Hand-over note: robotics laboratory, people and robots sharing a bench

They want a two-finger bench gripper whose fingers wear soft skins that sense touch through the air inside. Staff will take things from it and push its fingers aside by hand. Five a year.

**Work**
- Cups and cans up to 80 mm wide, 100 to 120 mm tall and 0.2 kg, standing on the bench.
- It raises a 65 mm can by at least 50 mm.
- The work's centre stands at least 170 mm in from the bench's rear edge.

**People**
- A press that dents a fingertip by 3 mm registers, and we know which finger was touched.
- If the sensing fails, a hand 20 mm thick caught between the fingers is squeezed with no more than 30 N.
- Any finger joint crosses its full travel within 0.5 s.
- The soft fingertips come off by hand for washing or replacement.

**Bench**
- It bolts to the rear face of a bench leg, flush with the bench's edge. The leg has three M8 holes in a vertical row, 60, 100 and 140 mm below the bench top. The row is 220 mm to the left of the middle of the work.
- A shelf hangs 300 mm above the bench top.
- The fingers never touch the bench top in any position that the controls allow.
- No more than 3 kg, since one person moves it between benches.

**Services**
- 12 V DC from one adapter, 24 W mean draw. Commands come by USB. There is no air line.
- Dry indoor laboratory, sessions of some hours.

**Maker**
Our own small robotics workshop, assembling by hand. Its printers work in one material at a time, and any mould must be a plain two-part tool without slides.

# The design

**How the fingers reach the work**

The work stands on the bench and must rise 50 mm under a shelf at 300 mm. My first idea is a head above the work with its fingers hanging down. Gripping a can at mid height, I stack 60 mm of can, 89 mm of finger, 27 mm of yoke, 54 mm of servo and 38 mm of rail: 268 mm. The lift takes that to 318 mm, into the shelf. So the fingers reach forward over the bench from a low rail along its rear edge.

The second choice is how to lift. One slide under the whole head would move about 1.2 kg, and a push on one finger could not make that finger alone give way upward. I give each finger two hinges instead. A lift axis points forward, square to the rail, and rolls a yoke; a grasp axis in the yoke swings the finger inward. Once the finger is turned in, the roll raises its tip.

The lift axes are 172 mm apart. With skins 65 mm across, straight fingers leave 107 mm between them, enough for 80 mm work. On a 65 mm can, the dome centres sit 86 − 32.5 − 32.5 = 21 mm inboard of the lift axes. From 45° down to 60° up they travel 21 × (tan 45° + tan 60°) = 57 mm. The lowest point of a skin, at 45° down and 70° inward, is 88.76 × sin 70° × sin 45° + 32.5 = 91.5 mm below the axis. I put the axes 100 mm above the bench, which leaves 8 mm.

**Torque, and what a stall does**

Two skins with a friction of 0.5 hold 0.2 kg if each presses with 2 N. At 88.76 mm that is 0.18 N m on the grasp servo. The lift servo carries half the work, the finger's own weight and the moment of that 2 N, about 0.25 N m at worst. A bought 12 V servo with 2.5 N m at stall and 0.5 N m lasting covers both. It runs at 330°/s unloaded at full voltage, where the 105° lift takes 0.32 s. All four joints use it, with its own encoder and driver.

The grasp servo's case swings with the finger, and its horn stays with the yoke. The other way round, the 38.6 mm tail would lie between the two axes in place of the 12 mm head, and the 27 mm offset would grow to about 54 mm. The horn alone locates the finger. On the opposite side a 6 × 10 × 3 ball bearing floats 0.5 mm each way on its journal, so the yoke's width needs no setting.

A full stall is the structural case: 2.5 / 0.0888 = 28 N across the fingertip from the grasp servo, and 2.5 / (0.0888 × sin 32°) = 53 N from the lift servo with the finger 32° inward. At 15° the lift would reach 109 N, too much for the finger's rod and the servo's shaft. Every servo therefore stores a limit of 0.7 N m, which makes that 30 N. Below 15° the lever shrinks further, so the controller lowers the lift's limit with it, to 30 × 0.0888 × the sine of the grasp angle: 0.46 N m at 10° and 0.23 N m at 5°. A straight finger therefore has to turn in a little before it can roll.

The yoke is bent from 2 mm sheet. I estimate 140 to 190 MPa in its web at a full stall, which leaves bendable aluminium no margin, so it is S355 steel.

**A finger that holds air**

A pump could set the skin's stiffness, but it needs valves and there is no air line. Each finger is instead a closed cavity of about 170 cm³ at room pressure, with its own tube and sensor, so the controller knows which finger was touched. A 2 mm dent displaces about π × 2² × 32.5 = 0.41 cm³, or 0.24 kPa. The 50 kPa sensor gives 76 counts per kPa, hence 18 counts in a rigid vessel. The skin gives a little, and I expect 8 or more.

The skin is silicone of 40 Shore A, 1.5 mm thick. When it is pressed flat, a 20 mm silicone ball on a printed rod catches the load. The rod is 10 mm across with a 4 mm bore. At the mouth of its socket it bears 53 × 40.3 / 95.7 = 22 MPa, in a resin good for 45 MPa.

Soft and rigid material cannot be printed together here, so skin, base cover and ball are moulded alone in two-part tools. They are 0.4 mm a side smaller than their seats and are drawn on. A bead of 0.8 mm radius holds cover and skin, and the skin is also bedded in sealant. The rigid parts are printed in resin, because the core carries a thread, a hose barb and an airway with bends.

The skin's ring screws on by hand with a coarse thread of 44 × 3 mm until it stops on a collar. Two flat silicone rings meet across the seam. Each is 3 mm thick in 2.45 mm of room, an 18 % squeeze that does not depend on the user's grip.

The core slides over the servo's tail. Its four screws clamp aluminium spacers bonded into the resin, so no screw preload rests on the resin, which creeps.

**Stand, boards and leads**

At five a year I saw the post, beam and rail from one 38.1 mm T-slot profile. The beam lies on the post with a gusset in the corner. The rail sits one section higher and further forward, on two angle brackets. It is 216 mm long, just enough for the two servo mounts. Each mount is a bent aluminium U with a milled plate that slides in from the front.

The sensors stand in a small breadboard on the rail. Bus board and controller are stacked behind it on the beam. Four stalled servos draw 5.6 A from a 6 A adapter, and each limb has a 3 A fuse for its 2.8 A. Three bus wires run to each lift servo and on in a free loop to its grasp servo. The silicone air tubes arch freely from the sensors to the outer side of each finger.

**Assembly and service**

The stand goes together first, then rail and mount frames. Each lift servo, with plate and yoke, slides into its frame and takes six screws. Each finger is built up complete on its servo and slides into open notches in the yoke; ten M2 screws hold it. Boards, sensors and leads follow. A fingertip unscrews in under two turns; a whole finger comes out with its ten screws, its tube and one plug.

**Check against the brief**

- Work up to 80 mm wide: met, 107 mm between the skins.
- 0.2 kg: met on torque; friction on wet cups is to be tested.
- Raising a 65 mm can 50 mm: met by geometry, 57 mm. The skins roll on the can as they rise, so the grip is to be tested.
- Work 170 mm in from the edge: met, 198 mm at the top of the lift with the 65 mm can.
- 3 mm dent: to be tested; I expect more than the 8 counts of a 2 mm dent.
- Squeeze on a 20 mm hand: about 12 N with level fingers and 18 N with the lifts 30° up, by calculation for a finger at rest; the worst angle is still to be worked out with friction; to be tested with the new servo at full speed, since a moving finger presses harder as it lands.
- Travel in 0.5 s: missed. This servo holds its 0.7 N m by capping the motor's voltage, so it turns at 330 × 0.7 / 2.5 = 92°/s and the lift takes 1.1 s. A servo that limits its current must replace it before release, which may change mounts, cores and mass; to be tested with the finger's inertia, and from a straight finger, which must first turn in. The model doesn't have that servo yet; it is still drawn around the present one.
- Fingertips off by hand: about 2 N m estimated; to be tested.
- Fingers pushed aside by hand: not shown. The stored limit yields at 0.7 / 0.0888 = 8 N across the tip on the grasp axis and at up to 30 N on the lift axis, but the gears' friction adds to that and must be measured on the new servo.
- Bench bolts: met, three 8.5 mm holes through the post at the given heights, 220 mm left of the middle.
- Shelf: met, 205 mm at the highest skin.
- Bench never touched: met, 8 mm, by software limits only.
- 3 kg: about 2.6 kg estimated, of which the profiles are 590 mm² × 825 mm × 2.7 g/cm³ = 1.3 kg; to be weighed.
- 12 V, USB and no air line: met. The 24 W mean draw is to be measured.

Some weak spots stay open. A can is gripped about 79 mm above the bench and an 80 mm cup at 86 mm, so low, wide work needs a block under it. Below 15° of grasp only the controller keeps the lift's force to 30 N; if it hangs, the stored limit alone lets the force climb past that. The new servo must therefore drop its torque by itself when commands stop. The lift horn carries the limb from one side only: a lift at its limit, with the finger 15° inward, bends it with 30 N × 0.113 m = 3.4 N m, which I must check against the servo maker's figure before release. Without power the fingers sag, as there are no brakes: the work falls, and from 54° down a skin turned fully in touches the bench. The lifts need brakes unless the laboratory can live with that, which I have yet to ask. Breadboard leads can be pulled out by a careless hand, so a soldered board has to take the breadboard's place.

design.py (build123d, millimetres) builds the pieces and their assembly, and ends with product, the parts list, where each made piece names the folder of its shop programs. Part 1 of 2:

FILE: design.py
"""Two-finger bench gripper with air-sensing soft skins."""
import math

from build123d import *


LIFT = 22
GRASPS = (60, 32)
LIFT_RANGE = (-45, 60)  # software limits; fully down, the skins stay 8 above the bench top
GRASP_RANGE = (-10, 70)  # software limits
SIDES = (-1, 1)  # left, right

# T-slot profile, 15 series (1.5 inch), light, with grooved faces
PROFILE, PROFILE_R, PROFILE_BORE = 38.1, 3.2, 6.8
SLOT_W, SLOT_LIP, SLOT_ROOM, SLOT_FLOOR, SLOT_FLOOR_W, SLOT_R = 8.2, 3.2, 16, 6.6, 9.2, 0.8
VOID, VOID_AT, VOID_R = 6.6, 13.5, 2
GROOVES_AT, GROOVE_W, GROOVE_DEPTH = (14.5, 8.5), 1.6, 0.4

# Stand
RAIL_L = 216
BEAM_L, POST_L = 406, 203
POST_X = -220
BEAM_Y, BEAM_Z = 1.5 * PROFILE, POST_L + PROFILE / 2
BEAM_TOP, RAIL_TOP = POST_L + PROFILE, POST_L + 2 * PROFILE
AXIS_Z = RAIL_TOP - PROFILE / 2
BENCH_Z = AXIS_Z - 100  # the bench top, on which the work stands: the post runs down beside the bench, and its foot hangs free
POST_HOLES = [BENCH_Z - drop for drop in (60, 100, 140)]  # three M8 through bolts hold the post's front face on the bench's leg
ANGLE_WALL, ANGLE_HOLE = 6.35, 8.5
GUSSET_LEG, GUSSET_TIP, GUSSET_WEB, GUSSET_R, GUSSET_ACCESS = 76.2, 6.35, 5, 1.5, 15
GUSSET_HOLES = (PROFILE / 2, 1.5 * PROFILE)
BRACKET_W, BRACKET_X, BRACKET_R = 33, 45, 1.5
SLOT_NUT_W, SLOT_NUT_T, SLOT_NUT_NECK, SLOT_NUT_NECK_H = 15, 4.5, 7.8, 1.8
SLOT_NUT_L = {8: 20, 5: 14}

SERVO_W, SERVO_HEAD, SERVO_TAIL, SERVO_T = 35.6, 12, 38.6, 35.5
BODY_W, BODY_TAIL, BODY_R, BODY_EDGE = 24, 33.2, 2, 1.2
SEAM_Z, SEAM = 7, 0.4
FLANGE_Z, FLANGE_T, FLANGE_CORNER = 14.5, 3.5, 5.5
LUG_Y, LUG_X, LUG_HOLE = 15, (-4.2, 12.8, 29.8), 2.7
TAIL_LUG_X, TAIL_LUG_Y = 35.8, 8.5
NUT_POCKET, NUT_POCKET_DEPTH, LUG_W = 5.1, 1.5, 8
SOCKET_X, SOCKET_Y, SOCKET_FLOOR, SOCKET_TOP, SOCKET_WALL = 21.3, 14.6, -8, -5, 0.7
NOTCH_W, NOTCH_Y = 10, 12.5
SHAFT_D, SHAFT_FOOT, SPLINE_D, SPLINE_TOOTH, SPLINE_TEETH, SPLINE_TOP = 8, 6, 6, 0.4, 12, 22
HORN_D, HORN_T, HORN_Z, HORN_PCD, HORN_BOSS_D, HORN_BOSS_H, HORN_FOOT = 22, 2.3, 20.8, 16, 8, 4, 16.5
HORN_COUNTERBORE, HORN_COUNTERBORE_DEPTH = 4.8, 1
WASHER_D, WASHER_BORE, WASHER_T, WASHER_Z = 22.4, 10, 1, 17.4
BEARING_BORE, BEARING_D, BEARING_W, BEARING_SPLIT = 6, 10, 3, 7.6  # MR106ZZ
IDLER_T, IDLER_SHOULDER_D, BEARING_PRESS = 3.8, 8.8, 0.01
IDLER_CAP_D, IDLER_CAP_T, RUNNING_GAP = 7.4, 1.2, 0.3
IDLER_FLOAT = 0.5  # each way: the horn alone locates the finger, and the bearing slides on its journal to suit the yoke's width
JOURNAL_D, JOURNAL_L = BEARING_BORE - 0.02, BEARING_W / 2 + IDLER_FLOAT  # one half on the case, one on the cap
JOURNAL_Z = BEARING_W / 2 - HORN_Z
PLUG_W, PLUG_T, PLUG_H, PLUG_PITCH, PLUG_KEY = 9.8, 3.9, 9, 2.5, 0.8  # Molex SPOX, three poles

# Sheet frames
SHEET, BEND_R = 2, 2
M2_CLEAR, M25_CLEAR, M5_CLEAR = 2.2, 2.7, 5.5
EDGE_BREAK = 0.3

# Lift mounts
LIFT_X = 86
MOUNT_W, MOUNT_H, MOUNT_DEPTH, MOUNT_CORNER, MOUNT_BOLT_X = 35, 38, 14, 2.5, 8
MOUNT_X = LIFT_X + (LUG_X[0] + LUG_X[1]) / 2
MOUNT_SCREW_Y = 10.5
MOUNT_HOLES = (-14, -5, 5, 14)  # the inner pair clears the servo's screws
MOUNT_SCREWS = (MOUNT_HOLES, MOUNT_HOLES[1::2])  # two on top; all four underneath
PLATE_W, PLATE_T, PLATE_PLAY, PLATE_WINDOW, PLATE_WINDOW_R, PLATE_R = 34, 6, 0.3, (22, 20), 4, 1
PLATE_SIDE_HOLES, EDGE_THREAD_DEPTH, EDGE_DRILL_DEPTH, M2_CORE = (-7, 0, 7), 4.8, 6, 1.6
SPACER_D, SPACER_L = 5, 5.5
SERVO_Y = -(MOUNT_SCREW_Y + PLATE_T / 2 + SPACER_L + FLANGE_Z)

# Yoke: its base on the lift horn, its legs on the grasp horn and the idler
YOKE_W, YOKE_REACH, YOKE_NOSE, YOKE_TIP_R, YOKE_PILOT, YOKE_LEAD_IN = 24, 27, 3, 2.5, HORN_BOSS_D + 0.2, 1
YOKE_TIP_W, YOKE_TAPER_AT = 21.6, 12
YOKE_SLOT, YOKE_SLOTS_AT = (11, 3), (9.5, 14.5)  # two thicknesses clear of the bend
YOKE_SPARE_X, YOKE_SPARE_AT = 8.5, 11
LEG_SCREWS = (90, 135, 180, 225, 270)

# Soft module: x runs from the grasp axis to the tip
SKIN_D, SKIN_T, TIP = 65, 1.5, 121.26
DOME_X = TIP - SKIN_D / 2
CORE_D, CORE_REAR, CORE_FRONT, BOSS_FRONT = 55, 23.7, 42, 48.5
RING_REAR, RING_FRONT = 43.3, 51.5
COVER_R, SKIN_FILLET, SKIN_LIP, LEAD_IN = 4.5, 8.5, 0.5, 0.5
THREAD_D, THREAD_PITCH, THREAD_DEPTH, THREAD_FLAT, THREAD_PLAY = 44, 3, 1.6, 0.5, 0.25  # a jar's thread: under two turns, 0.5 MPa in shear
THREAD_RUN_OUT = 1.5  # chamfer at the front of both threads, so that the last turn leaves no fin
SEAL_D, SEAL_BORE, SEAL_T = 50.6, 46.6, 3  # free; stretched 2 % into its groove; with the cap home on the core's collar, squeezed 18 % in a room filled to 84 %
SEAL_SEAT_D, SEAL_GROOVE_D, SEAL_GROOVE_DEPTH = 47.4, 53.2, 1.8
STRETCH, BEAD_R, COVER_BEAD_X, RING_BEAD_X = 0.4, 0.8, TAIL_LUG_X, (RING_REAR + RING_FRONT) / 2
AIRWAY_D, AIRWAY_BEND, AIRWAY_X, AIRWAY_INLET = 2, 3, 39.7, 8
BARB_Y, BARB_TIP, BARB_CREST, BARB_ROOT = 22.5, 21.3, 28.5, 33
BARB_TIP_D, BARB_CREST_D, BARB_NECK_D, BARB_ROOM = 4, 6, 5, 8.4
CELL_IN, CELL_OUT, CELL_DEPTH, CELLS, CELL_WEB = 12, 18, 4.5, 8, 2
RELIEF_AT, RELIEF_W, RELIEF_ARC, RELIEF_FLOOR = 23, 4, 30, 35
POCKET_PLAY, LUG_PLAY, TONGUE_Z = 0.2, 0.1, 10.2  # a side
BOND = 0.1  # glue line
SLEEVE_HOLE, SLEEVE_WINDOW = SPACER_D + 2 * BOND, 3.5  # each core screw clamps a spacer on its lug, and the spacer is bonded in the core
ROD_D, ROD_BORE, ROD_END, BALL_D = 10, 4, 91.8, 20
SOCKET_DEPTH = 12
ROD_FLATS, ROD_FLATS_X = 9, (53, 65)
# A full stall puts 28 N across the ball from the grasp servo, and 53 N from the lift servo at 32 degrees of grasp: 22 MPa in a resin of 45 or more.
# A straighter finger shortens the lift's lever (109 N at 15 degrees, too much for rod and servo shaft), so the lift servos store a limit of 0.7 N m (30 N)
# The grasp servos store the same limit: a finger whose tube has come off feels no contact and keeps closing
STALL = 2.5  # N m

# Breadboard (170 points at 2.54) and pressure sensors (case 867C). The type, MPX5050DP, gives 76 counts a kPa: 8 or more for a dent of 2
PITCH = 2.54
BREAD, BREAD_AT, BREAD_COLUMNS, BREAD_HOLE, BREAD_HOLE_DEPTH = (45, 34.5, 8.5), (-2, 18), 17, 0.9, 6
BREAD_ROWS = [way * (1.5 + k) * PITCH for way in SIDES for k in range(5)]
BREAD_NOTCH = (3, 1, 2)
TAPE = (50, BREAD[1], 1)
BREAD_TOP = RAIL_TOP + TAPE[2] + BREAD[2]
SENSOR_D, SENSOR_T, SENSOR_SPAN, SENSOR_EARS, SENSOR_EAR_T, SENSOR_EAR_HOLE = 17.8, 11, 29.4, 23.2, 5, 4
SENSOR_Z, SENSOR_LEAD, SENSOR_SHOULDER = 12, (BREAD_HOLE, 0.4, 5), 10
PORT_D, PORT_TIP_D, PORT_BORE, PORT_X, PORT_Y, PORT_TOP = 4.9, 3.8, 2, 3.4, 2.9, 19
SENSOR_X = BREAD_AT[0] - 1.5 * PITCH
SENSOR_YS = (BREAD_AT[1] - 3.5 * PITCH, BREAD_AT[1] + 2.5 * PITCH)
LINK_H, LINK_COLUMNS = 1.2, (-1, 0)  # links for 5 V and ground under the sensors

# Boards, in the frame of the controller's middle
BOARDS_AT, PCB_T, PCB_R = (-5, 55.5), 1.6, 2
CONTROLLER = (66, 27)
STACK_HOLES = [(x, y) for x in (-29.5, 29.5) for y in (-10, 10)]
BUS_BOARD, BUS_BOARD_AT = (100, 40), (17, 6.5)
BUS_HOLES = [(63.5, -10), (63.5, 23)]
CLINCH_D, CLINCH_L, POST_AF, POST_H, POST_STUD = 4.2, 8, 5, 18, 6
BOARD_BOLTS = [(x, BEAM_Y - BOARDS_AT[1]) for x in (-15, 50)]
BUS_BOARD_Z = BEAM_TOP + CLINCH_L
CONTROLLER_Z = BUS_BOARD_Z + PCB_T + POST_H
STACK_AT, STACK_POLES, STACK_SOCKET_H = (8, -11), 6, 8.5
SENSOR_HEADER_AT, HEADER_PIN, HEADER_PIN_H, JUMPER_PLUG_H = (6, 11), 0.64, 6, 14
USB_SOCKET, USB_PLUG = (5.6, 7.5, 2.6), (20, 10.5, 7)  # USB micro-B
USB_AT, USB_RELIEF_L = (-CONTROLLER[0] / 2 - 0.5, 0), 7
JACK_AT, JACK_BODY, BARREL_D, BARREL_PIN, BARREL_L = (46, 18.5), (10, 9, 12), 5.5, 2.1, 9.5  # DC 5.5 x 2.1
JACK_LEADS, SWITCH_LEADS, LEAD_HOLE = (-2.5, 2.5), (4.7, 0, -4.7), 1.6
DC_PLUG_D, DC_PLUG_L, DC_RELIEF_D, DC_RELIEF_L = 9.5, 9, 6, 14
BUS_SOCKETS_AT, BUS_SOCKET_H, BUS_SOCKET_FLOOR = [(41, -4), (54, -4)], 6, 1.5
SWITCH_AT, SWITCH_BODY, SWITCH_KNOB = (20, 21), (12.7, 6.6, 6.4), (3.8, 3.8, 4)
FERRITE_D, FERRITE_L, FERRITE_AT, FERRITE_TILT = 14, 18, (-10, 55, RAIL_TOP + 23), 12
FERRITE_SLOT, FERRITE_SLOT_PITCH = 1.4, 7
GRIP = 0.03  # interference of plugs and leads in their contacts
SUPPLY_LEAD_D, USB_LEAD_D, WIRE_D, JUMPER_D, TUBE_D, TUBE_SHORT = 3.6, 3, 1.4, 1.1, 6.35, 1

BASE = (Align.CENTER, Align.CENTER, Align.MIN)
TOP = (Align.CENTER, Align.CENTER, Align.MAX)


def turned(points, quarters):
    """Points turned about the origin by so many right angles."""
    for _ in range(quarters):
        points = [(-p[1], p[0], *p[2:]) for p in points]
    return points


def rounded_outline(corners):
    """A face from corners (x, y) or (x, y, radius)."""
    with BuildSketch() as sketch:
        Polygon(*[c[:2] for c in corners], align=None)
        for radius in {c[2] for c in corners if len(c) > 2}:
            spots = [Vector(c[:2]) for c in corners if c[2:] == (radius,)]
            fillet([v for v in sketch.vertices() if any((Vector(v) - s).length < 1e-6 for s in spots)], radius)
    return sketch.sketch


def profile_outline():
    """Corners of the T-slot profile: one face with its slot and grooves, four times round."""
    top, lip = PROFILE / 2, PROFILE / 2 - SLOT_LIP
    half = [*[p for at in GROOVES_AT for p in ((at + GROOVE_W / 2, top), (at, top - GROOVE_DEPTH), (at - GROOVE_W / 2, top))],
            (SLOT_W / 2, top, SLOT_R), (SLOT_W / 2, lip), (SLOT_ROOM / 2, lip),
            (SLOT_ROOM / 2, SLOT_FLOOR + (SLOT_ROOM - SLOT_FLOOR_W) / 2), (SLOT_FLOOR_W / 2, SLOT_FLOOR)]
    face = [(top, top, PROFILE_R), *half, *[(-p[0], *p[1:]) for p in reversed(half)]]
    return [p for k in range(4) for p in turned(face, k)]


def profile_section():
    outline = rounded_outline(profile_outline())
    with BuildSketch() as section:
        add(outline)
        Circle(PROFILE_BORE / 2, mode=Mode.SUBTRACT)
        with GridLocations(2 * VOID_AT, 2 * VOID_AT, 2, 2):
            RectangleRounded(VOID, VOID, VOID_R, mode=Mode.SUBTRACT)
    return section.sketch


def make_rail():
    section = profile_section()
    with BuildPart() as rail:
        extrude(section, RAIL_L)
    return rail.part


def make_beam():
    section = profile_section()
    with BuildPart() as beam:
        extrude(section, BEAM_L)
    return beam.part


def make_post():
    section = profile_section()
    with BuildPart() as post:
        extrude(section, POST_L)
        with BuildSketch(Plane.XZ):
            with Locations(*[(0, at) for at in POST_HOLES]):
                Circle(ANGLE_HOLE / 2)
        extrude(amount=PROFILE, both=True, mode=Mode.SUBTRACT)
    return post.part


def gusset_outlines():
    """Corners of the gusset's section and of its window."""
    reach = GUSSET_LEG + GUSSET_TIP - GUSSET_WEB * math.sqrt(2) - ANGLE_WALL
    outside = [(0, 0), (GUSSET_LEG, 0), (GUSSET_LEG, GUSSET_TIP, 2 * GUSSET_R), (GUSSET_TIP, GUSSET_LEG, 2 * GUSSET_R), (0, GUSSET_LEG)]
    window = [(ANGLE_WALL, ANGLE_WALL, GUSSET_R), (reach, ANGLE_WALL, GUSSET_R), (ANGLE_WALL, reach, GUSSET_R)]
    return outside, window


def make_gusset():
    outside, window = map(rounded_outline, gusset_outlines())
    with BuildPart() as gusset:
        extrude(outside, PROFILE / 2, both=True)
        extrude(window, PROFILE / 2, both=True, mode=Mode.SUBTRACT)
        for leg in (Plane(origin=(0, 0, 0), x_dir=(1, 0, 0), z_dir=(0, 1, 0)), Plane.YZ):
            with BuildSketch(leg):
                with Locations(*[(at, 0) for at in GUSSET_HOLES]):
                    Circle(ANGLE_HOLE / 2)
            extrude(amount=ANGLE_WALL, mode=Mode.SUBTRACT)
            # ways for the screws and their key through the slanted web
            with BuildSketch(leg.offset(ANGLE_WALL)):
                with Locations(*[(at, 0) for at in GUSSET_HOLES]):
                    Circle(GUSSET_ACCESS / 2)
            extrude(amount=GUSSET_LEG, mode=Mode.SUBTRACT)
    return gusset.part


def bracket_outline():
    return [(0, 0), (PROFILE, 0), (PROFILE, ANGLE_WALL, BRACKET_R), (ANGLE_WALL, ANGLE_WALL, BRACKET_R), (ANGLE_WALL, PROFILE, BRACKET_R), (0, PROFILE)]


def make_rail_bracket():
    section = rounded_outline(bracket_outline())
    with BuildPart() as bracket:
        extrude(section, BRACKET_W / 2, both=True)
        with Locations(Location((PROFILE / 2, 0, 0), (90, 0, 0)), Location((0, PROFILE / 2, 0), (0, 90, 0))):
            Cylinder(ANGLE_HOLE / 2, 2 * ANGLE_WALL, mode=Mode.SUBTRACT)
    return bracket.part


def channel_section(inside, height):
    """A U of bent sheet in the YZ plane, its web on z = 0."""
    with BuildSketch(Plane.YZ) as section:
        RectangleRounded(inside + 2 * SHEET, 2 * height, BEND_R + SHEET, align=(Align.CENTER, Align.MIN))
        with Locations((0, SHEET)):
            RectangleRounded(inside, 2 * height, BEND_R, align=(Align.CENTER, Align.MIN), mode=Mode.SUBTRACT)
        with Locations((0, height)):
            Rectangle(2 * inside, 2 * height, align=(Align.CENTER, Align.MIN), mode=Mode.SUBTRACT)
    return section.sketch


def make_mount_frame():
    section = channel_section(MOUNT_H, MOUNT_DEPTH)
    with BuildPart() as frame:
        extrude(section, MOUNT_W / 2, both=True)
        fillet(frame.edges().filter_by(Axis.Y).group_by(Axis.Z)[-1], MOUNT_CORNER)
        with GridLocations(2 * MOUNT_BOLT_X, 0, 2, 1):
            Hole(M5_CLEAR / 2)
        with BuildSketch(Plane.XZ):
            with Locations(*[(x, MOUNT_SCREW_Y) for x in MOUNT_HOLES]):
                Circle(M2_CLEAR / 2)
        extrude(amount=MOUNT_H, both=True, mode=Mode.SUBTRACT)
    return frame.part


def make_mount_plate():
    height = MOUNT_H - PLATE_PLAY
    with BuildPart() as plate:
        with BuildSketch():
            RectangleRounded(PLATE_W, height, PLATE_R)
            RectangleRounded(*PLATE_WINDOW, PLATE_WINDOW_R, mode=Mode.SUBTRACT)
        extrude(amount=PLATE_T / 2, both=True)
        with GridLocations(LUG_X[1] - LUG_X[0], 2 * LUG_Y, 2, 2):
            Hole(M25_CLEAR / 2)
        # M2 in the top and bottom edges for the frame; spare M2 through the sides
        for way in SIDES:
            with Locations(*[Location((x, -way * height / 2, 0), (way * 90, 0, 0)) for x in MOUNT_HOLES]):
                CounterBoreHole(M2_CORE / 2, 1, EDGE_THREAD_DEPTH, EDGE_DRILL_DEPTH)
        with BuildSketch(Plane.YZ):
            with Locations(*[(y, 0) for y in PLATE_SIDE_HOLES]):
                Circle(M2_CLEAR / 2)
        extrude(amount=PLATE_W, both=True, mode=Mode.SUBTRACT)
    return plate.part


def make_spacer():
    with BuildPart() as spacer:
        Cylinder(SPACER_D / 2, SPACER_L, align=BASE)
        chamfer(spacer.edges().filter_by(GeomType.CIRCLE), EDGE_BREAK)
        Hole(M25_CLEAR / 2)
    return spacer.part


def leg_holes():
    """Screw holes of a yoke's leg: (across, from the base)."""
    return [(HORN_PCD / 2 * math.sin(math.radians(a)), YOKE_REACH + HORN_PCD / 2 * math.cos(math.radians(a))) for a in LEG_SCREWS]


def leg_outline():
    """One edge of a yoke's leg: (across, from the base, radius)."""
    return [(YOKE_W / 2, YOKE_TAPER_AT), (YOKE_TIP_W / 2, YOKE_REACH + YOKE_NOSE, YOKE_TIP_R)]


def leg_notch():
    """The pilot for the horn's boss, about the grasp axis; its flared mouth opens toward +y."""
    half = [(YOKE_PILOT / 2, 0), (YOKE_PILOT / 2, YOKE_NOSE - YOKE_LEAD_IN), (YOKE_PILOT / 2 + YOKE_LEAD_IN, YOKE_NOSE)]
    with BuildSketch() as notch:
        Circle(YOKE_PILOT / 2)
        Polygon(*half, *[(-x, y) for x, y in reversed(half)], align=None)
    return notch.sketch


def make_yoke():
    section, notch = channel_section(2 * HORN_Z, YOKE_REACH + YOKE_NOSE), leg_notch()
    half = [(YOKE_W / 2, 0), *leg_outline()]
    side = Plane.XZ * rounded_outline([*half, *[(-p[0], *p[1:]) for p in reversed(half)]])
    with BuildPart() as yoke:
        extrude(section, YOKE_W / 2, both=True)
        extrude(side, 2 * HORN_Z, both=True, mode=Mode.INTERSECT)
        Hole(YOKE_PILOT / 2)
        with PolarLocations(HORN_PCD / 2, 8):
            Hole(M2_CLEAR / 2)
        with BuildSketch(Plane.XZ):
            with Locations((0, YOKE_REACH)):
                add(notch)
            with Locations(*leg_holes(), *[(way * YOKE_SPARE_X, YOKE_SPARE_AT) for way in SIDES]):
                Circle(M2_CLEAR / 2)
            with Locations(*[(0, at) for at in YOKE_SLOTS_AT]):
                SlotOverall(*YOKE_SLOT)
        extrude(amount=2 * HORN_Z, both=True, mode=Mode.SUBTRACT)
    return yoke.part


def make_servo_case():
    side_lugs = [(x, way * LUG_Y) for x in LUG_X for way in SIDES]
    tail_lugs = [(TAIL_LUG_X, way * TAIL_LUG_Y) for way in SIDES]
    body_at = ((BODY_TAIL - SERVO_HEAD) / 2, 0)
    with BuildPart() as case:
        with BuildSketch():
            with Locations(body_at):
                RectangleRounded(SERVO_HEAD + BODY_TAIL, BODY_W, BODY_R)
        extrude(amount=SERVO_T / 2, both=True)
        chamfer(case.faces().filter_by(Axis.Z).edges(), BODY_EDGE)
        # seams between front, middle and rear case
        with BuildSketch(Plane.XY.offset(SEAM_Z), Plane.XY.offset(-SEAM_Z)):
            with Locations(body_at):
                Rectangle(SERVO_HEAD + BODY_TAIL + 2, BODY_W + 2)
                RectangleRounded(SERVO_HEAD + BODY_TAIL - 2 * SEAM, BODY_W - 2 * SEAM, BODY_R, mode=Mode.SUBTRACT)
        extrude(amount=SEAM / 2, both=True, mode=Mode.SUBTRACT)
        for way in SIDES:
            inner = Plane.XY.offset(way * (FLANGE_Z - FLANGE_T))
            with BuildSketch(inner) as flange:
                with Locations(((SERVO_TAIL - SERVO_HEAD) / 2, 0)):
                    Rectangle(SERVO_HEAD + SERVO_TAIL, SERVO_W)
                chamfer(flange.vertices(), FLANGE_CORNER)
                fillet(flange.vertices().group_by(Axis.X)[-1] + flange.vertices().group_by(Axis.X)[-2], 2 * BODY_R)
                with Locations(*side_lugs, *tail_lugs):
                    Circle(LUG_HOLE / 2, mode=Mode.SUBTRACT)
                if way > 0:  # ways for the bus plugs
                    with Locations(*[(SOCKET_X, y * (NOTCH_Y + NOTCH_W / 2)) for y in SIDES]):
                        Rectangle(NOTCH_W + 1, NOTCH_W, mode=Mode.SUBTRACT)
            extrude(amount=way * FLANGE_T)
            with BuildSketch(inner):
                with Locations(*side_lugs, *tail_lugs):
                    RegularPolygon(NUT_POCKET / 2, 6, major_radius=False, rotation=30)
                # the flange is thinner between the lugs
                with Locations(*[((LUG_X[0] + LUG_X[1]) / 2, y * (BODY_W + SERVO_W) / 2) for y in SIDES]):
                    Rectangle(LUG_X[1] - LUG_X[0] - LUG_W, SERVO_W)
            extrude(amount=way * NUT_POCKET_DEPTH, mode=Mode.SUBTRACT)
        # bus sockets on both sides
        with Locations(*[(SOCKET_X, way * (SOCKET_Y - 0.2), FLANGE_T - FLANGE_Z) for way in SIDES]):
            Box(PLUG_W + 2 * SOCKET_WALL, PLUG_T + 2 * SOCKET_WALL + 0.4, SOCKET_TOP + FLANGE_Z - FLANGE_T, align=BASE)
        for way in SIDES:
            extrude(Location((SOCKET_X, way * SOCKET_Y, SOCKET_FLOOR), (0, 0, 90 - 90 * way)) * plug_section(), PLUG_H, mode=Mode.SUBTRACT)
        # output side: washer's recess, room for the horn's hub, shaft's bore
        with Locations((0, 0, WASHER_Z)):
            Cylinder(WASHER_D / 2 + 0.1, 2, align=BASE, mode=Mode.SUBTRACT)
        with Locations((0, 0, SHAFT_FOOT)):
            Cylinder(SHAFT_D / 2 + 0.05, SERVO_T, align=BASE, mode=Mode.SUBTRACT)
        # idler side: recess, shoulder and journal with M2.5
        with Locations((0, 0, IDLER_T + IDLER_FLOAT + RUNNING_GAP - HORN_Z)):
            Cylinder(HORN_D / 2 + RUNNING_GAP, 2, align=TOP, mode=Mode.SUBTRACT)
            Cylinder(IDLER_CAP_D / 2, IDLER_T + RUNNING_GAP - BEARING_W, align=TOP)
        with Locations((0, 0, JOURNAL_Z)):
            Cylinder(JOURNAL_D / 2, JOURNAL_L, align=BASE)
            Cylinder(1.25, 7, align=BASE, mode=Mode.SUBTRACT)
    return case.part


def spline_section():
    step = math.pi / SPLINE_TEETH
    radii = [SPLINE_D / 2 - SPLINE_TOOTH * (k % 2) for k in range(2 * SPLINE_TEETH)]
    return rounded_outline([(r * math.cos(k * step), r * math.sin(k * step)) for k, r in enumerate(radii)])


def make_servo_output():
    spline = Pos(0, 0, HORN_FOOT) * spline_section()
    with BuildPart() as shaft:
        with Locations((0, 0, SHAFT_FOOT + 0.05)):
            Cylinder(SHAFT_D / 2, HORN_FOOT - SHAFT_FOOT - 0.05, align=BASE)
        extrude(spline, SPLINE_TOP - HORN_FOOT)
        with Locations((0, 0, SPLINE_TOP)):
            Cylinder(1.25, 8, align=TOP, mode=Mode.SUBTRACT)
    return shaft.part


def make_horn():
    spline = Pos(0, 0, HORN_FOOT) * spline_section()
    with BuildPart() as horn:
        with Locations((0, 0, HORN_Z)):
            Cylinder(HORN_D / 2, HORN_T, align=TOP)
        with Locations((0, 0, HORN_FOOT)):
            Cylinder(HORN_BOSS_D / 2, HORN_Z + HORN_BOSS_H - HORN_FOOT, align=BASE)
        chamfer(horn.edges().filter_by(GeomType.CIRCLE).group_by(SortBy.RADIUS)[-1] + horn.edges().group_by(Axis.Z)[-1], EDGE_BREAK)
        extrude(spline, SPLINE_TOP - HORN_FOOT, mode=Mode.SUBTRACT)
        with Locations((0, 0, HORN_Z + HORN_BOSS_H)):
            CounterBoreHole(M25_CLEAR / 2, HORN_COUNTERBORE / 2, HORN_COUNTERBORE_DEPTH)
        with PolarLocations(HORN_PCD / 2, 8):
            Hole(1)
    return horn.part


def make_thrust_washer():
    with BuildPart() as washer:
        Cylinder(WASHER_D / 2, WASHER_T, align=BASE)
        Hole(WASHER_BORE / 2)
    return washer.part


def make_idler():
    """The yoke's leg lies on z = 0."""
    with BuildPart() as idler:
        Cylinder(HORN_D / 2, IDLER_T, align=BASE)
        Cylinder((BEARING_D - BEARING_PRESS) / 2, BEARING_W, align=BASE, mode=Mode.SUBTRACT)  # seat of MR106ZZ, N7
        chamfer(idler.edges().filter_by(GeomType.CIRCLE).group_by(Axis.Z)[0] + idler.edges().group_by(Axis.Z)[-1], EDGE_BREAK)
        Hole(IDLER_SHOULDER_D / 2)
        with PolarLocations(HORN_PCD / 2, 8):
            Hole(1)
    return idler.part


def make_idler_cap():
    """Its shoulder lies on z = 0; its journal seats on the case's."""
    with BuildPart() as cap:
        Cylinder(IDLER_CAP_D / 2, IDLER_CAP_T, align=TOP)
        Cylinder(JOURNAL_D / 2, JOURNAL_L, align=BASE)
        chamfer(cap.edges().group_by(Axis.Z)[-1], EDGE_BREAK)
        Hole(M25_CLEAR / 2)
    return cap.part


def make_bearing_ring(bore, outside):
    with BuildPart() as ring:
        Cylinder(outside / 2, BEARING_W, align=BASE)
        Hole(bore / 2)
    return ring.part


def thread_groove(root, crest, phase):
    """The gap of a right-hand thread about X, from its root diameter to past its crest, over the cap's length."""
    start, way = RING_REAR - THREAD_PITCH + phase, math.copysign(1, crest - root)
    wide, past = (THREAD_PITCH - THREAD_FLAT + THREAD_PLAY) / 2, crest / 2 + way * 0.05
    with BuildPart() as turn:
        with BuildLine():
            Helix(THREAD_PITCH, THREAD_PITCH, THREAD_D / 2)
        with BuildSketch(Plane.XZ):
            Polygon((root / 2, -THREAD_FLAT / 2), (past, -wide), (past, wide), (root / 2, THREAD_FLAT / 2), align=None)
        sweep(is_frenet=True)
    return [Plane.YZ.offset(start + k * THREAD_PITCH).location * turn.part for k in range(4)]


def seal_groove(x):
    with BuildSketch(Plane.YZ.offset(x)) as groove:
        Circle(SEAL_GROOVE_D / 2)
        Circle(SEAL_SEAT_D / 2, mode=Mode.SUBTRACT)
    return groove.sketch


def bead(x, d):
    """A half-round bead about X on a diameter d, or the groove that takes it."""
    with BuildPart() as ring:
        with Locations(Plane.YZ.offset(x)):
            Torus(d / 2, BEAD_R)
    return ring.part


def core_screws():
    return [(TAIL_LUG_X, way * TAIL_LUG_Y) for way in SIDES]


def make_finger_core():
    grooves = thread_groove(THREAD_D - 2 * THREAD_DEPTH, THREAD_D, 0)
    seal, seat = seal_groove(CORE_FRONT), bead(COVER_BEAD_X, CORE_D)
    with BuildPart() as boss:
        with BuildSketch(Plane.YZ.offset(RING_REAR)):
            Circle(THREAD_D / 2)
        extrude(amount=BOSS_FRONT - RING_REAR)
        chamfer(boss.edges().group_by(Axis.X)[-1], THREAD_RUN_OUT)
        for groove in grooves:
            add(groove, mode=Mode.SUBTRACT)
    with BuildPart() as core:
        with BuildSketch(Plane.YZ.offset(CORE_REAR)):
            Circle(CORE_D / 2)
        extrude(amount=CORE_FRONT - CORE_REAR)
        add(seat, mode=Mode.SUBTRACT)
        # collar: the cap stops on it, and it backs the seal rings across the seam
        with BuildSketch(Plane.YZ.offset(CORE_FRONT)):
            Circle(SEAL_SEAT_D / 2)
        extrude(amount=RING_REAR - CORE_FRONT)
        chamfer(core.edges().group_by(Axis.X)[-1], LEAD_IN)
        add(boss.part)
        extrude(seal, -SEAL_GROOVE_DEPTH, mode=Mode.SUBTRACT)
        # pocket for the servo's tail, with a tongue between its flanges
        with BuildSketch(Plane.YZ.offset(CORE_REAR)):
            Rectangle(BODY_W + 2 * POCKET_PLAY, SERVO_T + 2 * POCKET_PLAY)
            Rectangle(SERVO_W + 2 * POCKET_PLAY, 2 * (FLANGE_Z + LUG_PLAY))
        extrude(amount=BODY_TAIL - CORE_REAR, mode=Mode.SUBTRACT)
        with BuildSketch(Plane.YZ.offset(CORE_REAR)):
            Rectangle(SERVO_W + 2 * (POCKET_PLAY + LEAD_IN), 2 * (FLANGE_Z + LUG_PLAY + LEAD_IN))
        extrude(amount=LEAD_IN, taper=45, mode=Mode.SUBTRACT)
        with BuildSketch(Plane.YZ.offset(BODY_TAIL)):
            Rectangle(SERVO_W + 2 * POCKET_PLAY, 2 * (FLANGE_Z + LUG_PLAY))
            Rectangle(CORE_D, 2 * TONGUE_Z, mode=Mode.SUBTRACT)
        extrude(amount=SERVO_TAIL + POCKET_PLAY - BODY_TAIL, mode=Mode.SUBTRACT)
        # seats of the spacers, open to the pocket where they touch it, and room for the screws' tips
        for face in (Plane.XY, Plane.XY.rotated((180, 0, 0))):
            with Locations(face.offset(CORE_D / 2)):
                with Locations(*core_screws()):
                    CounterBoreHole(M25_CLEAR / 2, SLEEVE_HOLE / 2, CORE_D / 2 - FLANGE_Z, CORE_D / 2 - TONGUE_Z + 2)
            with BuildSketch(face.offset(FLANGE_Z)):
                with Locations(*core_screws()):
                    Rectangle(SLEEVE_HOLE, SLEEVE_WINDOW, align=(Align.MAX, Align.CENTER))
            extrude(amount=SERVO_T / 2 + POCKET_PLAY - FLANGE_Z, mode=Mode.SUBTRACT)
        # barb for 1/4 inch silicone tube in its bay, and a relief opposite
        with BuildSketch(Plane.YZ.offset(CORE_REAR)):
            with Locations((BARB_Y, 0)):
                Circle(BARB_ROOM / 2)
                Rectangle(BARB_ROOM, BARB_ROOM, align=(Align.MAX, Align.CENTER))
        extrude(amount=BARB_ROOT - CORE_REAR, mode=Mode.SUBTRACT)
        with BuildSketch():
            Polygon(*[(x, BARB_Y + d / 2) for x, d in ((BARB_TIP, 0), (BARB_ROOT, 0), (BARB_ROOT, BARB_NECK_D), (BARB_CREST, BARB_NECK_D), (BARB_CREST, BARB_CREST_D), (BARB_TIP, BARB_TIP_D))], align=None)
        revolve(axis=Axis((0, BARB_Y, 0), (1, 0, 0)))
        with BuildSketch(Plane.YZ.offset(CORE_REAR)):
            SlotArc(Edge.make_circle(RELIEF_AT, start_angle=180 - RELIEF_ARC / 2, end_angle=180 + RELIEF_ARC / 2), RELIEF_W)
        extrude(amount=RELIEF_FLOOR - CORE_REAR, mode=Mode.SUBTRACT)
        # airway from the barb to the cavity's floor
        with BuildLine():
            FilletPolyline((BARB_TIP, BARB_Y), (AIRWAY_X, BARB_Y), (AIRWAY_X, AIRWAY_INLET), (BOSS_FRONT, AIRWAY_INLET), radius=AIRWAY_BEND)
        with BuildSketch(Plane.YZ.offset(BARB_TIP)):
            with Locations((BARB_Y, 0)):
                Circle(AIRWAY_D / 2)
        sweep(mode=Mode.SUBTRACT)
        # cells between spokes, and the rod's socket
        with BuildSketch(Plane.YZ.offset(BOSS_FRONT)):
            Circle(CELL_OUT)
            Circle(CELL_IN, mode=Mode.SUBTRACT)
            with PolarLocations(CELL_IN, CELLS, start_angle=180 / CELLS):
                Rectangle(2 * CELL_IN, CELL_WEB, mode=Mode.SUBTRACT)
        extrude(amount=-CELL_DEPTH, mode=Mode.SUBTRACT)
        with Locations(Plane.YZ.offset(BOSS_FRONT)):
            CounterSinkHole(ROD_D / 2 + BOND, ROD_D / 2 + BOND + LEAD_IN, SOCKET_DEPTH, 90)
    return core.part


def cover_moulding():
    bore = CORE_D / 2 - STRETCH
    section = rounded_outline([(CORE_REAR, bore), (CORE_FRONT, bore), (CORE_FRONT, SKIN_D / 2), (CORE_REAR, SKIN_D / 2, COVER_R)])
    rib = bead(COVER_BEAD_X, 2 * bore)
    with BuildPart() as sleeve:
        revolve(section, Axis.X)
        add(rib)
    return sleeve.part


def make_finger_cover():
    sleeve = cover_moulding()
    with BuildPart() as cover:
        add(sleeve)
        with Locations(*core_screws()):
            Hole(SLEEVE_HOLE / 2)
    return cover.part


def make_cap_ring():
    bore = THREAD_D - 2 * THREAD_DEPTH + 2 * THREAD_PLAY
    grooves = thread_groove(THREAD_D + 2 * THREAD_PLAY, bore, THREAD_PITCH / 2 + THREAD_PLAY)  # the seals press the flanks together
    seal, rib = seal_groove(RING_REAR), bead(RING_BEAD_X, CORE_D)
    with BuildPart() as ring:
        with BuildSketch(Plane.YZ.offset(RING_REAR)):
            Circle(CORE_D / 2)
            Circle(bore / 2, mode=Mode.SUBTRACT)
        extrude(amount=RING_FRONT - RING_REAR)
        chamfer(ring.edges().group_by(Axis.X)[0].sort_by(SortBy.RADIUS)[0], LEAD_IN)
        chamfer(ring.edges().group_by(Axis.X)[-1].sort_by(SortBy.RADIUS)[0], THREAD_RUN_OUT)
        add(rib)
        for groove in grooves:
            add(groove, mode=Mode.SUBTRACT)
        extrude(seal, SEAL_GROOVE_DEPTH, mode=Mode.SUBTRACT)
    return ring.part


def make_finger_skin():
    outer, inner, bore = SKIN_D / 2, SKIN_D / 2 - SKIN_T, CORE_D / 2 - STRETCH
    groove = bead(RING_BEAD_X, 2 * bore)
    lip = (RING_FRONT + SKIN_LIP, inner - SKIN_FILLET)
    wall = (lip[0] + SKIN_FILLET, inner)
    with BuildPart() as skin:
        with BuildSketch():
            with BuildLine():
                Polyline(lip, (RING_FRONT, lip[1]), (RING_FRONT, bore), (RING_REAR, bore), (RING_REAR, outer), (DOME_X, outer))
                RadiusArc((DOME_X, outer), (TIP, 0), outer)
                Line((TIP, 0), (TIP - SKIN_T, 0))
                RadiusArc((DOME_X, inner), (TIP - SKIN_T, 0), inner)
                Line((DOME_X, inner), wall)
                RadiusArc(lip, wall, SKIN_FILLET)
            make_face()
        revolve(axis=Axis.X)
        add(groove, mode=Mode.SUBTRACT)
    return skin.part


def make_seal_ring():
    with BuildPart() as ring:
        Cylinder(SEAL_D / 2, SEAL_T, align=BASE)
        Hole(SEAL_BORE / 2)
    return ring.part


def make_finger_rod():
    foot = BOSS_FRONT - SOCKET_DEPTH
    with BuildPart() as part:
        with BuildSketch(Plane.YZ.offset(foot)):
            Circle(ROD_D / 2)
            Circle(ROD_BORE / 2, mode=Mode.SUBTRACT)
        extrude(amount=ROD_END - foot)
        chamfer(part.edges().filter_by(GeomType.CIRCLE).group_by(SortBy.RADIUS)[-1], LEAD_IN)
        with Locations(*[(sum(ROD_FLATS_X) / 2, way * (ROD_FLATS + ROD_D) / 2) for way in SIDES]):
            Box(ROD_FLATS_X[1] - ROD_FLATS_X[0], ROD_D, ROD_D, mode=Mode.SUBTRACT)
    return part.part


def make_finger_ball():
    with BuildPart() as ball:
        Sphere(BALL_D / 2, rotation=(0, 90, 0))
        with BuildSketch(Plane.YZ.offset(ROD_END - DOME_X)):
            Circle(ROD_D / 2 - STRETCH)
        extrude(amount=-BALL_D, mode=Mode.SUBTRACT)
    return ball.part


def make_tape():
    with BuildPart() as tape:
        with BuildSketch():
            RectangleRounded(TAPE[0], TAPE[1], 1)
        extrude(amount=TAPE[2])
    return tape.part


def make_breadboard():
    with BuildPart() as board:
        with BuildSketch():
            RectangleRounded(BREAD[0], BREAD[1], 1)
        extrude(amount=-BREAD[2])
        Box(BREAD[0] - 4, PITCH, 2, align=TOP, mode=Mode.SUBTRACT)
        with Locations((0, -BREAD[1] / 2, -BREAD[2])):  # for the lug of a next board
            Box(*BREAD_NOTCH, align=(Align.CENTER, Align.MIN, Align.MIN), mode=Mode.SUBTRACT)
        with BuildSketch():
            with Locations(*[(0, y) for y in BREAD_ROWS]):
                with GridLocations(PITCH, 0, BREAD_COLUMNS, 1):
                    Rectangle(BREAD_HOLE, BREAD_HOLE)
        extrude(amount=-BREAD_HOLE_DEPTH, mode=Mode.SUBTRACT)
    return board.part


def make_pressure_sensor():
    """Its leads enter the breadboard at z = 0; the rear port takes the tube, the front one is open to the room."""
    middle = Plane.XZ.shift_origin((0, 0, SENSOR_Z))
    with BuildPart() as sensor:
        with BuildSketch(middle):
            Circle(SENSOR_D / 2)
            Polygon((-SENSOR_D / 2 + 0.2, 0), (SENSOR_D / 2 - 0.2, 0), (PORT_X + PORT_D / 2 + 0.5, SENSOR_SHOULDER), (-PORT_X - PORT_D / 2 - 0.5, SENSOR_SHOULDER), align=None)
        extrude(amount=SENSOR_T / 2, both=True)
        with BuildSketch(middle):
            Circle(SENSOR_D / 2 - 0.5)
            with GridLocations(SENSOR_EARS, 0, 2, 1):
                Circle((SENSOR_SPAN - SENSOR_EARS) / 2)
            make_hull()
            with GridLocations(SENSOR_EARS, 0, 2, 1):
                Circle(SENSOR_EAR_HOLE / 2, mode=Mode.SUBTRACT)
        extrude(amount=SENSOR_EAR_T / 2, both=True)
        with Locations(*[(way * PORT_X, -way * PORT_Y, SENSOR_Z + SENSOR_SHOULDER) for way in SIDES]):
            Cone(PORT_D / 2, PORT_TIP_D / 2, PORT_TOP - SENSOR_SHOULDER, align=BASE)
            Cylinder(PORT_BORE / 2, PORT_TOP, align=BASE, mode=Mode.SUBTRACT)
        with Locations((0, 0, -SENSOR_LEAD[2])):
            with GridLocations(PITCH, 0, 6, 1):
                Box(SENSOR_LEAD[0] + GRIP, SENSOR_LEAD[1], SENSOR_LEAD[2] + SENSOR_Z, align=BASE)
    return sensor.part


def plug_section(oversize=0):
    """A bus plug across its length, keyed by two cut corners."""
    w, t = PLUG_W / 2, (PLUG_T + oversize) / 2
    return rounded_outline([(-w, -t), (w, -t), (w, t - PLUG_KEY), (w - PLUG_KEY, t), (-w + PLUG_KEY, t), (-w, t - PLUG_KEY)])


def make_bus_plug():
    section = plug_section(GRIP)
    with BuildPart() as plug:
        extrude(section, PLUG_H)
        with Locations((0, 0, PLUG_H)):
            with GridLocations(PLUG_PITCH, 0, 3, 1):
                Hole(WIRE_D / 2 + 0.1, 3)
    return plug.part


def make_link():
    """Wire link over the breadboard's middle channel."""
    with BuildPart() as link:
        with BuildLine(Plane.YZ):
            FilletPolyline(*[(way * 1.5 * PITCH, z) for way, z in ((-1, -SENSOR_LEAD[2]), (-1, LINK_H), (1, LINK_H), (1, -SENSOR_LEAD[2]))], radius=1)
        with BuildSketch(Plane((0, -1.5 * PITCH, -SENSOR_LEAD[2]))):
            Circle((BREAD_HOLE + GRIP) / 2)
        sweep()
    return link.part


def make_board_plate():
    with BuildPart() as plate:
        with BuildSketch():
            with Locations(BUS_BOARD_AT):
                RectangleRounded(BUS_BOARD[0] + 4, BUS_BOARD[1] + 4, 2 * PCB_R)
            with Locations(*STACK_HOLES, *BUS_HOLES):
                Circle(CLINCH_D / 2, mode=Mode.SUBTRACT)
            with Locations(*BOARD_BOLTS):
                Circle(M5_CLEAR / 2, mode=Mode.SUBTRACT)
        extrude(amount=SHEET)
    return plate.part


def make_bus_board():
    with BuildPart() as board:
        with BuildSketch():
            with Locations(BUS_BOARD_AT):
                RectangleRounded(*BUS_BOARD, PCB_R)
            with Locations(*STACK_HOLES, *BUS_HOLES):
                Circle(M25_CLEAR / 2, mode=Mode.SUBTRACT)
            for at, leads in ((JACK_AT, JACK_LEADS), (SWITCH_AT, SWITCH_LEADS)):
                with Locations(*[(at[0] + x, at[1]) for x in leads]):
                    Circle(LEAD_HOLE / 2, mode=Mode.SUBTRACT)
        extrude(amount=PCB_T)
    return board.part


def make_controller():
    with BuildPart() as board:
        with BuildSketch():
            RectangleRounded(*CONTROLLER, PCB_R)
            with Locations(*STACK_HOLES):
                Circle(M25_CLEAR / 2, mode=Mode.SUBTRACT)
        extrude(amount=PCB_T)
    return board.part


def make_clinch_standoff():
    with BuildPart() as standoff:
        Cylinder(CLINCH_D / 2, CLINCH_L, align=BASE)
        Hole(1.25)
    return standoff.part


def make_board_pillar():
    with BuildPart() as pillar:
        with BuildSketch():
            RegularPolygon(POST_AF / 2, 6, major_radius=False)
        extrude(amount=POST_H)
        Cylinder(1.25, POST_STUD, align=TOP)
        with Locations((0, 0, POST_H)):
            Hole(1.25, POST_STUD + 1)
    return pillar.part


def make_header(poles, body):
    """Pin strip at 2.54."""
    with BuildPart() as header:
        Box(poles * PITCH, PITCH, body, align=BASE)
        with GridLocations(PITCH, 0, poles, 1):
            Box(HEADER_PIN, HEADER_PIN, body + HEADER_PIN_H, align=BASE)
    return header.part


def make_strip_socket(poles, height):
    """Socket strip at 2.54, its mouth on z = 0."""
    with BuildPart() as socket:
        Box(poles * PITCH, PITCH, height, align=BASE)
        with GridLocations(PITCH, 0, poles, 1):
            Box(HEADER_PIN, HEADER_PIN - GRIP, HEADER_PIN_H + 0.5, align=BASE, mode=Mode.SUBTRACT)
    return socket.part


def make_bus_socket():
    section = Pos(0, 0, BUS_SOCKET_FLOOR) * plug_section()
    with BuildPart() as socket:
        Box(PLUG_W + 2 * SOCKET_WALL, PLUG_T + 2 * SOCKET_WALL, BUS_SOCKET_H, align=BASE)
        extrude(section, BUS_SOCKET_H, mode=Mode.SUBTRACT)
    return socket.part


def usb_tongue(oversize=0):
    """The micro-B plug's shell, across the socket's mouth."""
    w, h = USB_SOCKET[1] / 2 - 0.3, (USB_SOCKET[2] + oversize) / 2 - 0.35
    return Plane.YZ * rounded_outline([(-w + 0.7, -h), (w - 0.7, -h), (w, 0), (w, h), (-w, h), (-w, 0)])


def make_usb_socket():
    """Its mouth is at the origin and faces -x."""
    tongue = usb_tongue()
    with BuildPart() as socket:
        Box(*USB_SOCKET, align=(Align.MIN, Align.CENTER, Align.CENTER))
        extrude(tongue, USB_SOCKET[0] - 1, dir=(1, 0, 0), mode=Mode.SUBTRACT)
    return socket.part


def make_usb_plug():
    tongue = usb_tongue(GRIP)
    with BuildPart() as plug:
        with BuildSketch(Plane.YZ.offset(-1)):
            RectangleRounded(*USB_PLUG[1:], 2)
        extrude(amount=-USB_PLUG[0])
        with BuildSketch(Plane.YZ):
            Circle(USB_LEAD_D / 2 + 1)
        extrude(amount=-USB_PLUG[0] - USB_RELIEF_L)
        split(bisect_by=Plane.YZ.offset(-1), keep=Keep.BOTTOM)
        extrude(tongue.moved(Pos(-1, 0, 0)), USB_SOCKET[0], dir=(1, 0, 0))
    return plug.part


def make_supply_jack():
    with BuildPart() as jack:
        Box(*JACK_BODY, align=BASE)
        with Locations(*[(x, 0) for x in JACK_LEADS]):
            Cylinder(LEAD_HOLE / 2 - 0.15, 2 * PCB_T, align=TOP)
        with Locations((0, 0, JACK_BODY[2])):
            Hole(BARREL_D / 2, BARREL_L)
            Cylinder(BARREL_PIN / 2, BARREL_L, align=TOP)
    return jack.part


def make_supply_plug():
    with BuildPart() as plug:
        Cylinder(DC_PLUG_D / 2, DC_PLUG_L, align=BASE)
        chamfer(plug.edges().group_by(Axis.Z)[-1], 1)
        with Locations((0, 0, DC_PLUG_L)):
            Cone(DC_RELIEF_D / 2 + 0.5, DC_RELIEF_D / 2 - 0.3, DC_RELIEF_L, align=BASE)
        Cylinder((BARREL_D + GRIP) / 2, BARREL_L, align=TOP)
        Cylinder(BARREL_PIN / 2, BARREL_L, align=TOP, mode=Mode.SUBTRACT)
    return plug.part


def make_switch():
    with BuildPart() as switch:
        Box(*SWITCH_BODY, align=BASE)
        with Locations(*[(x, 0) for x in SWITCH_LEADS]):
            Cylinder(LEAD_HOLE / 2 - 0.15, 2 * PCB_T, align=TOP)
        with Locations((SWITCH_KNOB[0] / 2, 0, SWITCH_BODY[2])):
            Box(*SWITCH_KNOB, align=BASE)
    return switch.part


def make_ferrite():
    with BuildPart() as ferrite:
        Cylinder(FERRITE_D / 2, FERRITE_L)
        fillet(ferrite.edges().filter_by(GeomType.CIRCLE), 2)
        with GridLocations(FERRITE_SLOT_PITCH, 0, 2, 1):
            with Locations(*[(0, 0, way * FERRITE_L / 2) for way in SIDES]):
                Box(FERRITE_SLOT, FERRITE_D, 2 * FERRITE_SLOT, mode=Mode.SUBTRACT)
        Hole(SUPPLY_LEAD_D / 2 + 0.1)
    return ferrite.part


def make_screw(d, length, head_d, head_h, key, button=False):
    """ISO 4762 cap screw or ISO 7380 button head."""
    with BuildPart() as screw:
        with BuildSketch(Plane.XZ):
            with BuildLine():
                rim, crown = (head_d / 2, head_h * (0.15 if button else 0.9)), (key * 0.6 if button else head_d * 0.46, head_h)
                Polyline(crown, (0, head_h), (0, -length), (0.4 * d, -length), (d / 2, 0.1 * d - length), (d / 2, 0), (head_d / 2, 0), rim)
                RadiusArc(crown, rim, head_d * 0.6)
            make_face()
        revolve(axis=Axis.Z)
        with BuildSketch(Plane.XY.offset(head_h)):
            RegularPolygon(key / 2, 6, major_radius=False)
        extrude(amount=-0.55 * head_h, mode=Mode.SUBTRACT)
    return screw.part


def make_nut():
    """ISO 4032 M2.5."""
    with BuildPart() as nut:
        with BuildSketch():
            RegularPolygon(2.5, 6, major_radius=False, rotation=30)
            Circle(1.25, mode=Mode.SUBTRACT)
        extrude(amount=2)
    return nut.part


def make_slot_nut(d):
    """The lips of the slot lie on z = 0; the slot runs along x."""
    with BuildPart() as nut:
        Box(SLOT_NUT_L[d], SLOT_NUT_W, SLOT_NUT_T, align=TOP)
        Box(SLOT_NUT_L[d], SLOT_NUT_NECK, SLOT_NUT_NECK_H, align=BASE)
        Hole(d / 2)
    return nut.part


def copies(name, count=1, part=0):
    """Names of so many copies of a piece: its first lot, or a later one."""
    return [f"{name}-{part * count + k + 1}" for k in range(count)]


def tapped(d, pitch, start, end, male=False):
    return {"male": male, "d": d, "pitch": pitch, "from": list(start), "to": list(end)}


def way_of(place, direction=(0, 0, 1)):
    """A direction of a placed piece, in the product's frame."""
    return (place * Pos(direction)).position - place.position


def put(names, way=None, travel=20, **more):
    return {"put": names, **({"from": list(way), "travel": travel} if way is not None else {}), **more}


def cable(d, finish, first, between, last):
    """A lead from one end (body, place) to the other through (body, point); it leaves each place along its z."""
    points = [first[1].position, *[Vector(p) for _, p in between], last[1].position]
    steps = [(b - a).normalized() for a, b in zip(points, points[1:])]
    ways = [way_of(first[1]), *[(a + b).normalized() for a, b in zip(steps, steps[1:])], -way_of(last[1])]
    bodies = [first[0], *[body for body, _ in between], last[0]]
    return {"d": d, "finish": finish, "through": [[body, list(p), list(w)] for body, p, w in zip(bodies, points, ways)]}


def over_rail(body, *points):
    """Points of a lead, their heights counted from the rail's top."""
    return [(body, (x, y, RAIL_TOP + z)) for x, y, z in points]

if __name__ == "__main__":
    ALONG_X, FLIP, UP, DOWN, FRONT = Rot(0, 90, 0), Rot(180, 0, 0), (0, 0, 1), (0, 0, -1), (0, -1, 0)
    NAMES = ("left", "right")

    # Slot faces where a bolt enters: z out of the profile, x along the slot
    gusset_x = POST_X + PROFILE / 2
    stand_bolts = [*[Plane((gusset_x, BEAM_Y, POST_L - at), UP, (1, 0, 0)).location for at in reversed(GUSSET_HOLES)],
                   *[Plane((gusset_x + at, BEAM_Y, POST_L), (1, 0, 0), DOWN).location for at in GUSSET_HOLES],
                   *[Plane((side * BRACKET_X, PROFILE, BEAM_Z), (1, 0, 0), FRONT).location for side in SIDES],
                   *[Plane((side * BRACKET_X, PROFILE / 2, BEAM_TOP), (1, 0, 0), DOWN).location for side in SIDES]]
    mounts = [Plane((side * MOUNT_X, 0, AXIS_Z), (side, 0, 0), FRONT).location for side in SIDES]
    tray = Pos(*BOARDS_AT, BEAM_TOP)
    light_bolts = [*[mount * Pos(way * MOUNT_BOLT_X, 0) for mount in mounts for way in SIDES], *[tray * Pos(at) for at in BOARD_BOLTS]]

    # Limbs
    lifts = [Plane((side * LIFT_X, SERVO_Y, AXIS_Z), (side, 0, 0), FRONT).location for side in SIDES]
    lift_horns = [Plane(lift.position, (1, 0, 0), FRONT).location * Rot(0, 0, -side * LIFT) for side, lift in zip(SIDES, lifts)]
    yokes = [horn * Pos(0, 0, HORN_Z) for horn in lift_horns]
    grasp_horns = [yoke * Plane((0, 0, YOKE_REACH), (0, 0, 1), (0, 1, 0)).location for yoke in yokes]
    fingers = [horn * Rot(0, 0, -side * angle) for side, horn, angle in zip(SIDES, grasp_horns, GRASPS)]
    modules = [fingers[0] * FLIP, fingers[1]]  # both barbs face outward
    servos, horns = lifts + fingers, lift_horns + grasp_horns
    lift_lugs = [lift * Pos(x, way * LUG_Y) for lift in lifts for x in LUG_X[:2] for way in SIDES]
    tail_lugs = [finger * turn * Pos(at) for finger in fingers for turn in (Rot(), FLIP) for at in core_screws()]
    spacers = [*[at * Pos(0, 0, -FLANGE_Z - SPACER_L) for at in lift_lugs], *[at * Pos(0, 0, FLANGE_Z) for at in tail_lugs]]
    mount_screws = [mount * Pos(x, 0, MOUNT_SCREW_Y) * Rot(-side * way * 90, 0, 0) * Pos(0, 0, MOUNT_H / 2 + SHEET)
                    for side, mount in zip(SIDES, mounts) for way, row in zip(SIDES, MOUNT_SCREWS) for x in row]
    base_screws = [yoke * at * Pos(0, 0, SHEET) for yoke in yokes for at in PolarLocations(HORN_PCD / 2, 8)]
    leg_screws = [horn * turn * Rot(0, 0, a) * Pos(HORN_PCD / 2, 0, HORN_Z + SHEET) for horn in grasp_horns for turn in (Rot(), FLIP) for a in LEG_SCREWS]
    seam, seal_room = (CORE_FRONT + RING_REAR) / 2, SEAL_GROOVE_DEPTH + (RING_REAR - CORE_FRONT) / 2
    seal_xs = [seam + way * seal_room / 2 - SEAL_T / 2 for way in SIDES]

    # Boards and plugs: per limb the lift servo's upper and lower socket and the grasp servo's inner one; then the bus board's
    bus, controller = Pos(*BOARDS_AT, BUS_BOARD_Z + PCB_T), Pos(*BOARDS_AT, CONTROLLER_Z + PCB_T)
    plugs = [servo * Pos(SOCKET_X, way * SOCKET_Y, SOCKET_FLOOR) * Rot(0, 0, 90 - 90 * way)
             for side, lift, finger in zip(SIDES, lifts, fingers) for servo, way in ((lift, side), (lift, -side), (finger, -side))]
    plugs += [bus * Pos(*at, BUS_SOCKET_FLOOR) for at in BUS_SOCKETS_AT]
    usb, supply = controller * Pos(*USB_AT, USB_SOCKET[2] / 2), bus * Pos(*JACK_AT, JACK_BODY[2])
    jumper_plug, breadboard = controller * Pos(*SENSOR_HEADER_AT, PITCH), Pos(*BREAD_AT, BREAD_TOP)
    sensors = [Pos(SENSOR_X, y, BREAD_TOP) for y in SENSOR_YS]
    ferrite = Pos(FERRITE_AT) * Rot(0, 90 - FERRITE_TILT, 0)

    bracket, frame, plate, spacer, yoke = make_rail_bracket(), make_mount_frame(), make_mount_plate(), make_spacer(), make_yoke()
    case, output, horn, washer = make_servo_case(), make_servo_output(), make_horn(), make_thrust_washer()
    idler, idler_cap = make_idler(), make_idler_cap()
    inner_ring, outer_ring = make_bearing_ring(BEARING_BORE, IDLER_CAP_D), make_bearing_ring(BEARING_SPLIT, BEARING_D)
    core, cover, ring, skin = make_finger_core(), make_finger_cover(), make_cap_ring(), make_finger_skin()
    seal, rod, ball = make_seal_ring(), make_finger_rod(), make_finger_ball()
    sensor, link, plug, socket = make_pressure_sensor(), make_link(), make_bus_plug(), make_bus_socket()
    standoff, pillar, nut, big_nut, small_nut = make_clinch_standoff(), make_board_pillar(), make_nut(), make_slot_nut(8), make_slot_nut(5)
    m8x16, m5x10 = make_screw(8, 16, 14, 4.4, 5, button=True), make_screw(5, 10, 9.5, 2.75, 3, button=True)
    m2x4, m2x6 = (make_screw(2, length, 3.8, 2, 1.5) for length in (4, 6))
    m25x6, m25x8, m25x10, m25x16 = (make_screw(2.5, length, 4.5, 2.5, 2) for length in (6, 8, 10, 16))

    assembly = Compound(children=[
        Pos(POST_X, BEAM_Y, 0) * make_post(),  # Post-1
        Pos(RAIL_L / 2 - BEAM_L, BEAM_Y, BEAM_Z) * ALONG_X * make_beam(),  # Beam-1
        Pos(-RAIL_L / 2, PROFILE / 2, AXIS_Z) * ALONG_X * make_rail(),  # Rail-1
        Pos(gusset_x, BEAM_Y, POST_L) * Rot(-90, 0, 0) * make_gusset(),  # Gusset-1
        *[Plane((side * BRACKET_X, PROFILE, BEAM_TOP), FRONT, (1, 0, 0)).location * bracket for side in SIDES],  # Rail bracket
        *[at * Pos(0, 0, -SLOT_LIP) * big_nut for at in stand_bolts],  # Slot nut M8
        *[at * Pos(0, 0, ANGLE_WALL) * m8x16 for at in stand_bolts],  # Stand bolt
        *[at * Pos(0, 0, -SLOT_LIP) * small_nut for at in light_bolts],  # Slot nut M5
        *[at * Pos(0, 0, SHEET) * m5x10 for at in light_bolts],  # Mount bolt
        *[at * frame for at in mounts],  # Mount frame
        *[at * Pos(0, 0, MOUNT_SCREW_Y) * plate for at in mounts],  # Mount plate
        *[at * m2x6 for at in mount_screws],  # Frame screw
        *[at * spacer for at in spacers],  # Spacer
        *[at * FLIP * Pos(0, 0, FLANGE_Z + SPACER_L + PLATE_T) * m25x16 for at in lift_lugs],  # Lug screw
        *[at * Pos(0, 0, FLANGE_T - FLANGE_Z - NUT_POCKET_DEPTH) * nut for at in lift_lugs],  # Lug nut
        *[at * case for at in servos],  # Servo case
        *[at * output for at in horns],  # Servo output
        *[at * Pos(0, 0, WASHER_Z) * washer for at in servos],  # Thrust washer
        *[at * horn for at in horns],  # Horn
        *[at * Pos(0, 0, HORN_Z + HORN_BOSS_H - HORN_COUNTERBORE_DEPTH) * m25x8 for at in horns],  # Horn screw
        *[at * yoke for at in yokes],  # Yoke
        *[at * m2x4 for at in base_screws],  # Yoke screw
        *[at * m2x4 for at in leg_screws],  # Leg screw
        *[at * Pos(0, 0, -HORN_Z) * idler for at in grasp_horns],  # Idler
        *[at * Pos(0, 0, -HORN_Z) * outer_ring for at in grasp_horns],  # Bearing outer ring
        *[at * Pos(0, 0, -HORN_Z) * inner_ring for at in fingers],  # Bearing inner ring
        *[at * Pos(0, 0, -HORN_Z - IDLER_FLOAT) * idler_cap for at in fingers],  # Idler cap
        *[at * FLIP * Pos(0, 0, HORN_Z + IDLER_FLOAT + IDLER_CAP_T) * m25x8 for at in fingers],  # Idler screw
        *[at * core for at in modules],  # Finger core
        *[at * cover for at in modules],  # Finger cover
        *[at * Pos(0, 0, FLANGE_Z + SPACER_L) * m25x10 for at in tail_lugs],  # Core screw
        *[at * FLIP * Pos(0, 0, FLANGE_T - FLANGE_Z - NUT_POCKET_DEPTH) * nut for at in tail_lugs],  # Core nut
        *[at * Pos(x, 0, 0) * ALONG_X * seal for at in modules for x in seal_xs],  # Seal ring
        *[at * rod for at in modules],  # Finger rod
        *[at * Pos(DOME_X, 0, 0) * ball for at in modules],  # Finger ball
        *[at * ring for at in modules],  # Cap ring
        *[at * skin for at in modules],  # Finger skin
        Pos(*BREAD_AT, RAIL_TOP) * make_tape(),  # Foam tape-1
        breadboard * make_breadboard(),  # Breadboard-1
        *[breadboard * Pos(k * PITCH, 0) * link for k in LINK_COLUMNS],  # Wire link
        *[at * sensor for at in sensors],  # Pressure sensor
        tray * make_board_plate(),  # Board plate-1
        *[tray * Pos(at) * standoff for at in STACK_HOLES + BUS_HOLES],  # Clinch standoff
        bus * Pos(0, 0, -PCB_T) * make_bus_board(),  # Bus board-1
        *[bus * Pos(at) * pillar for at in STACK_HOLES],  # Board pillar
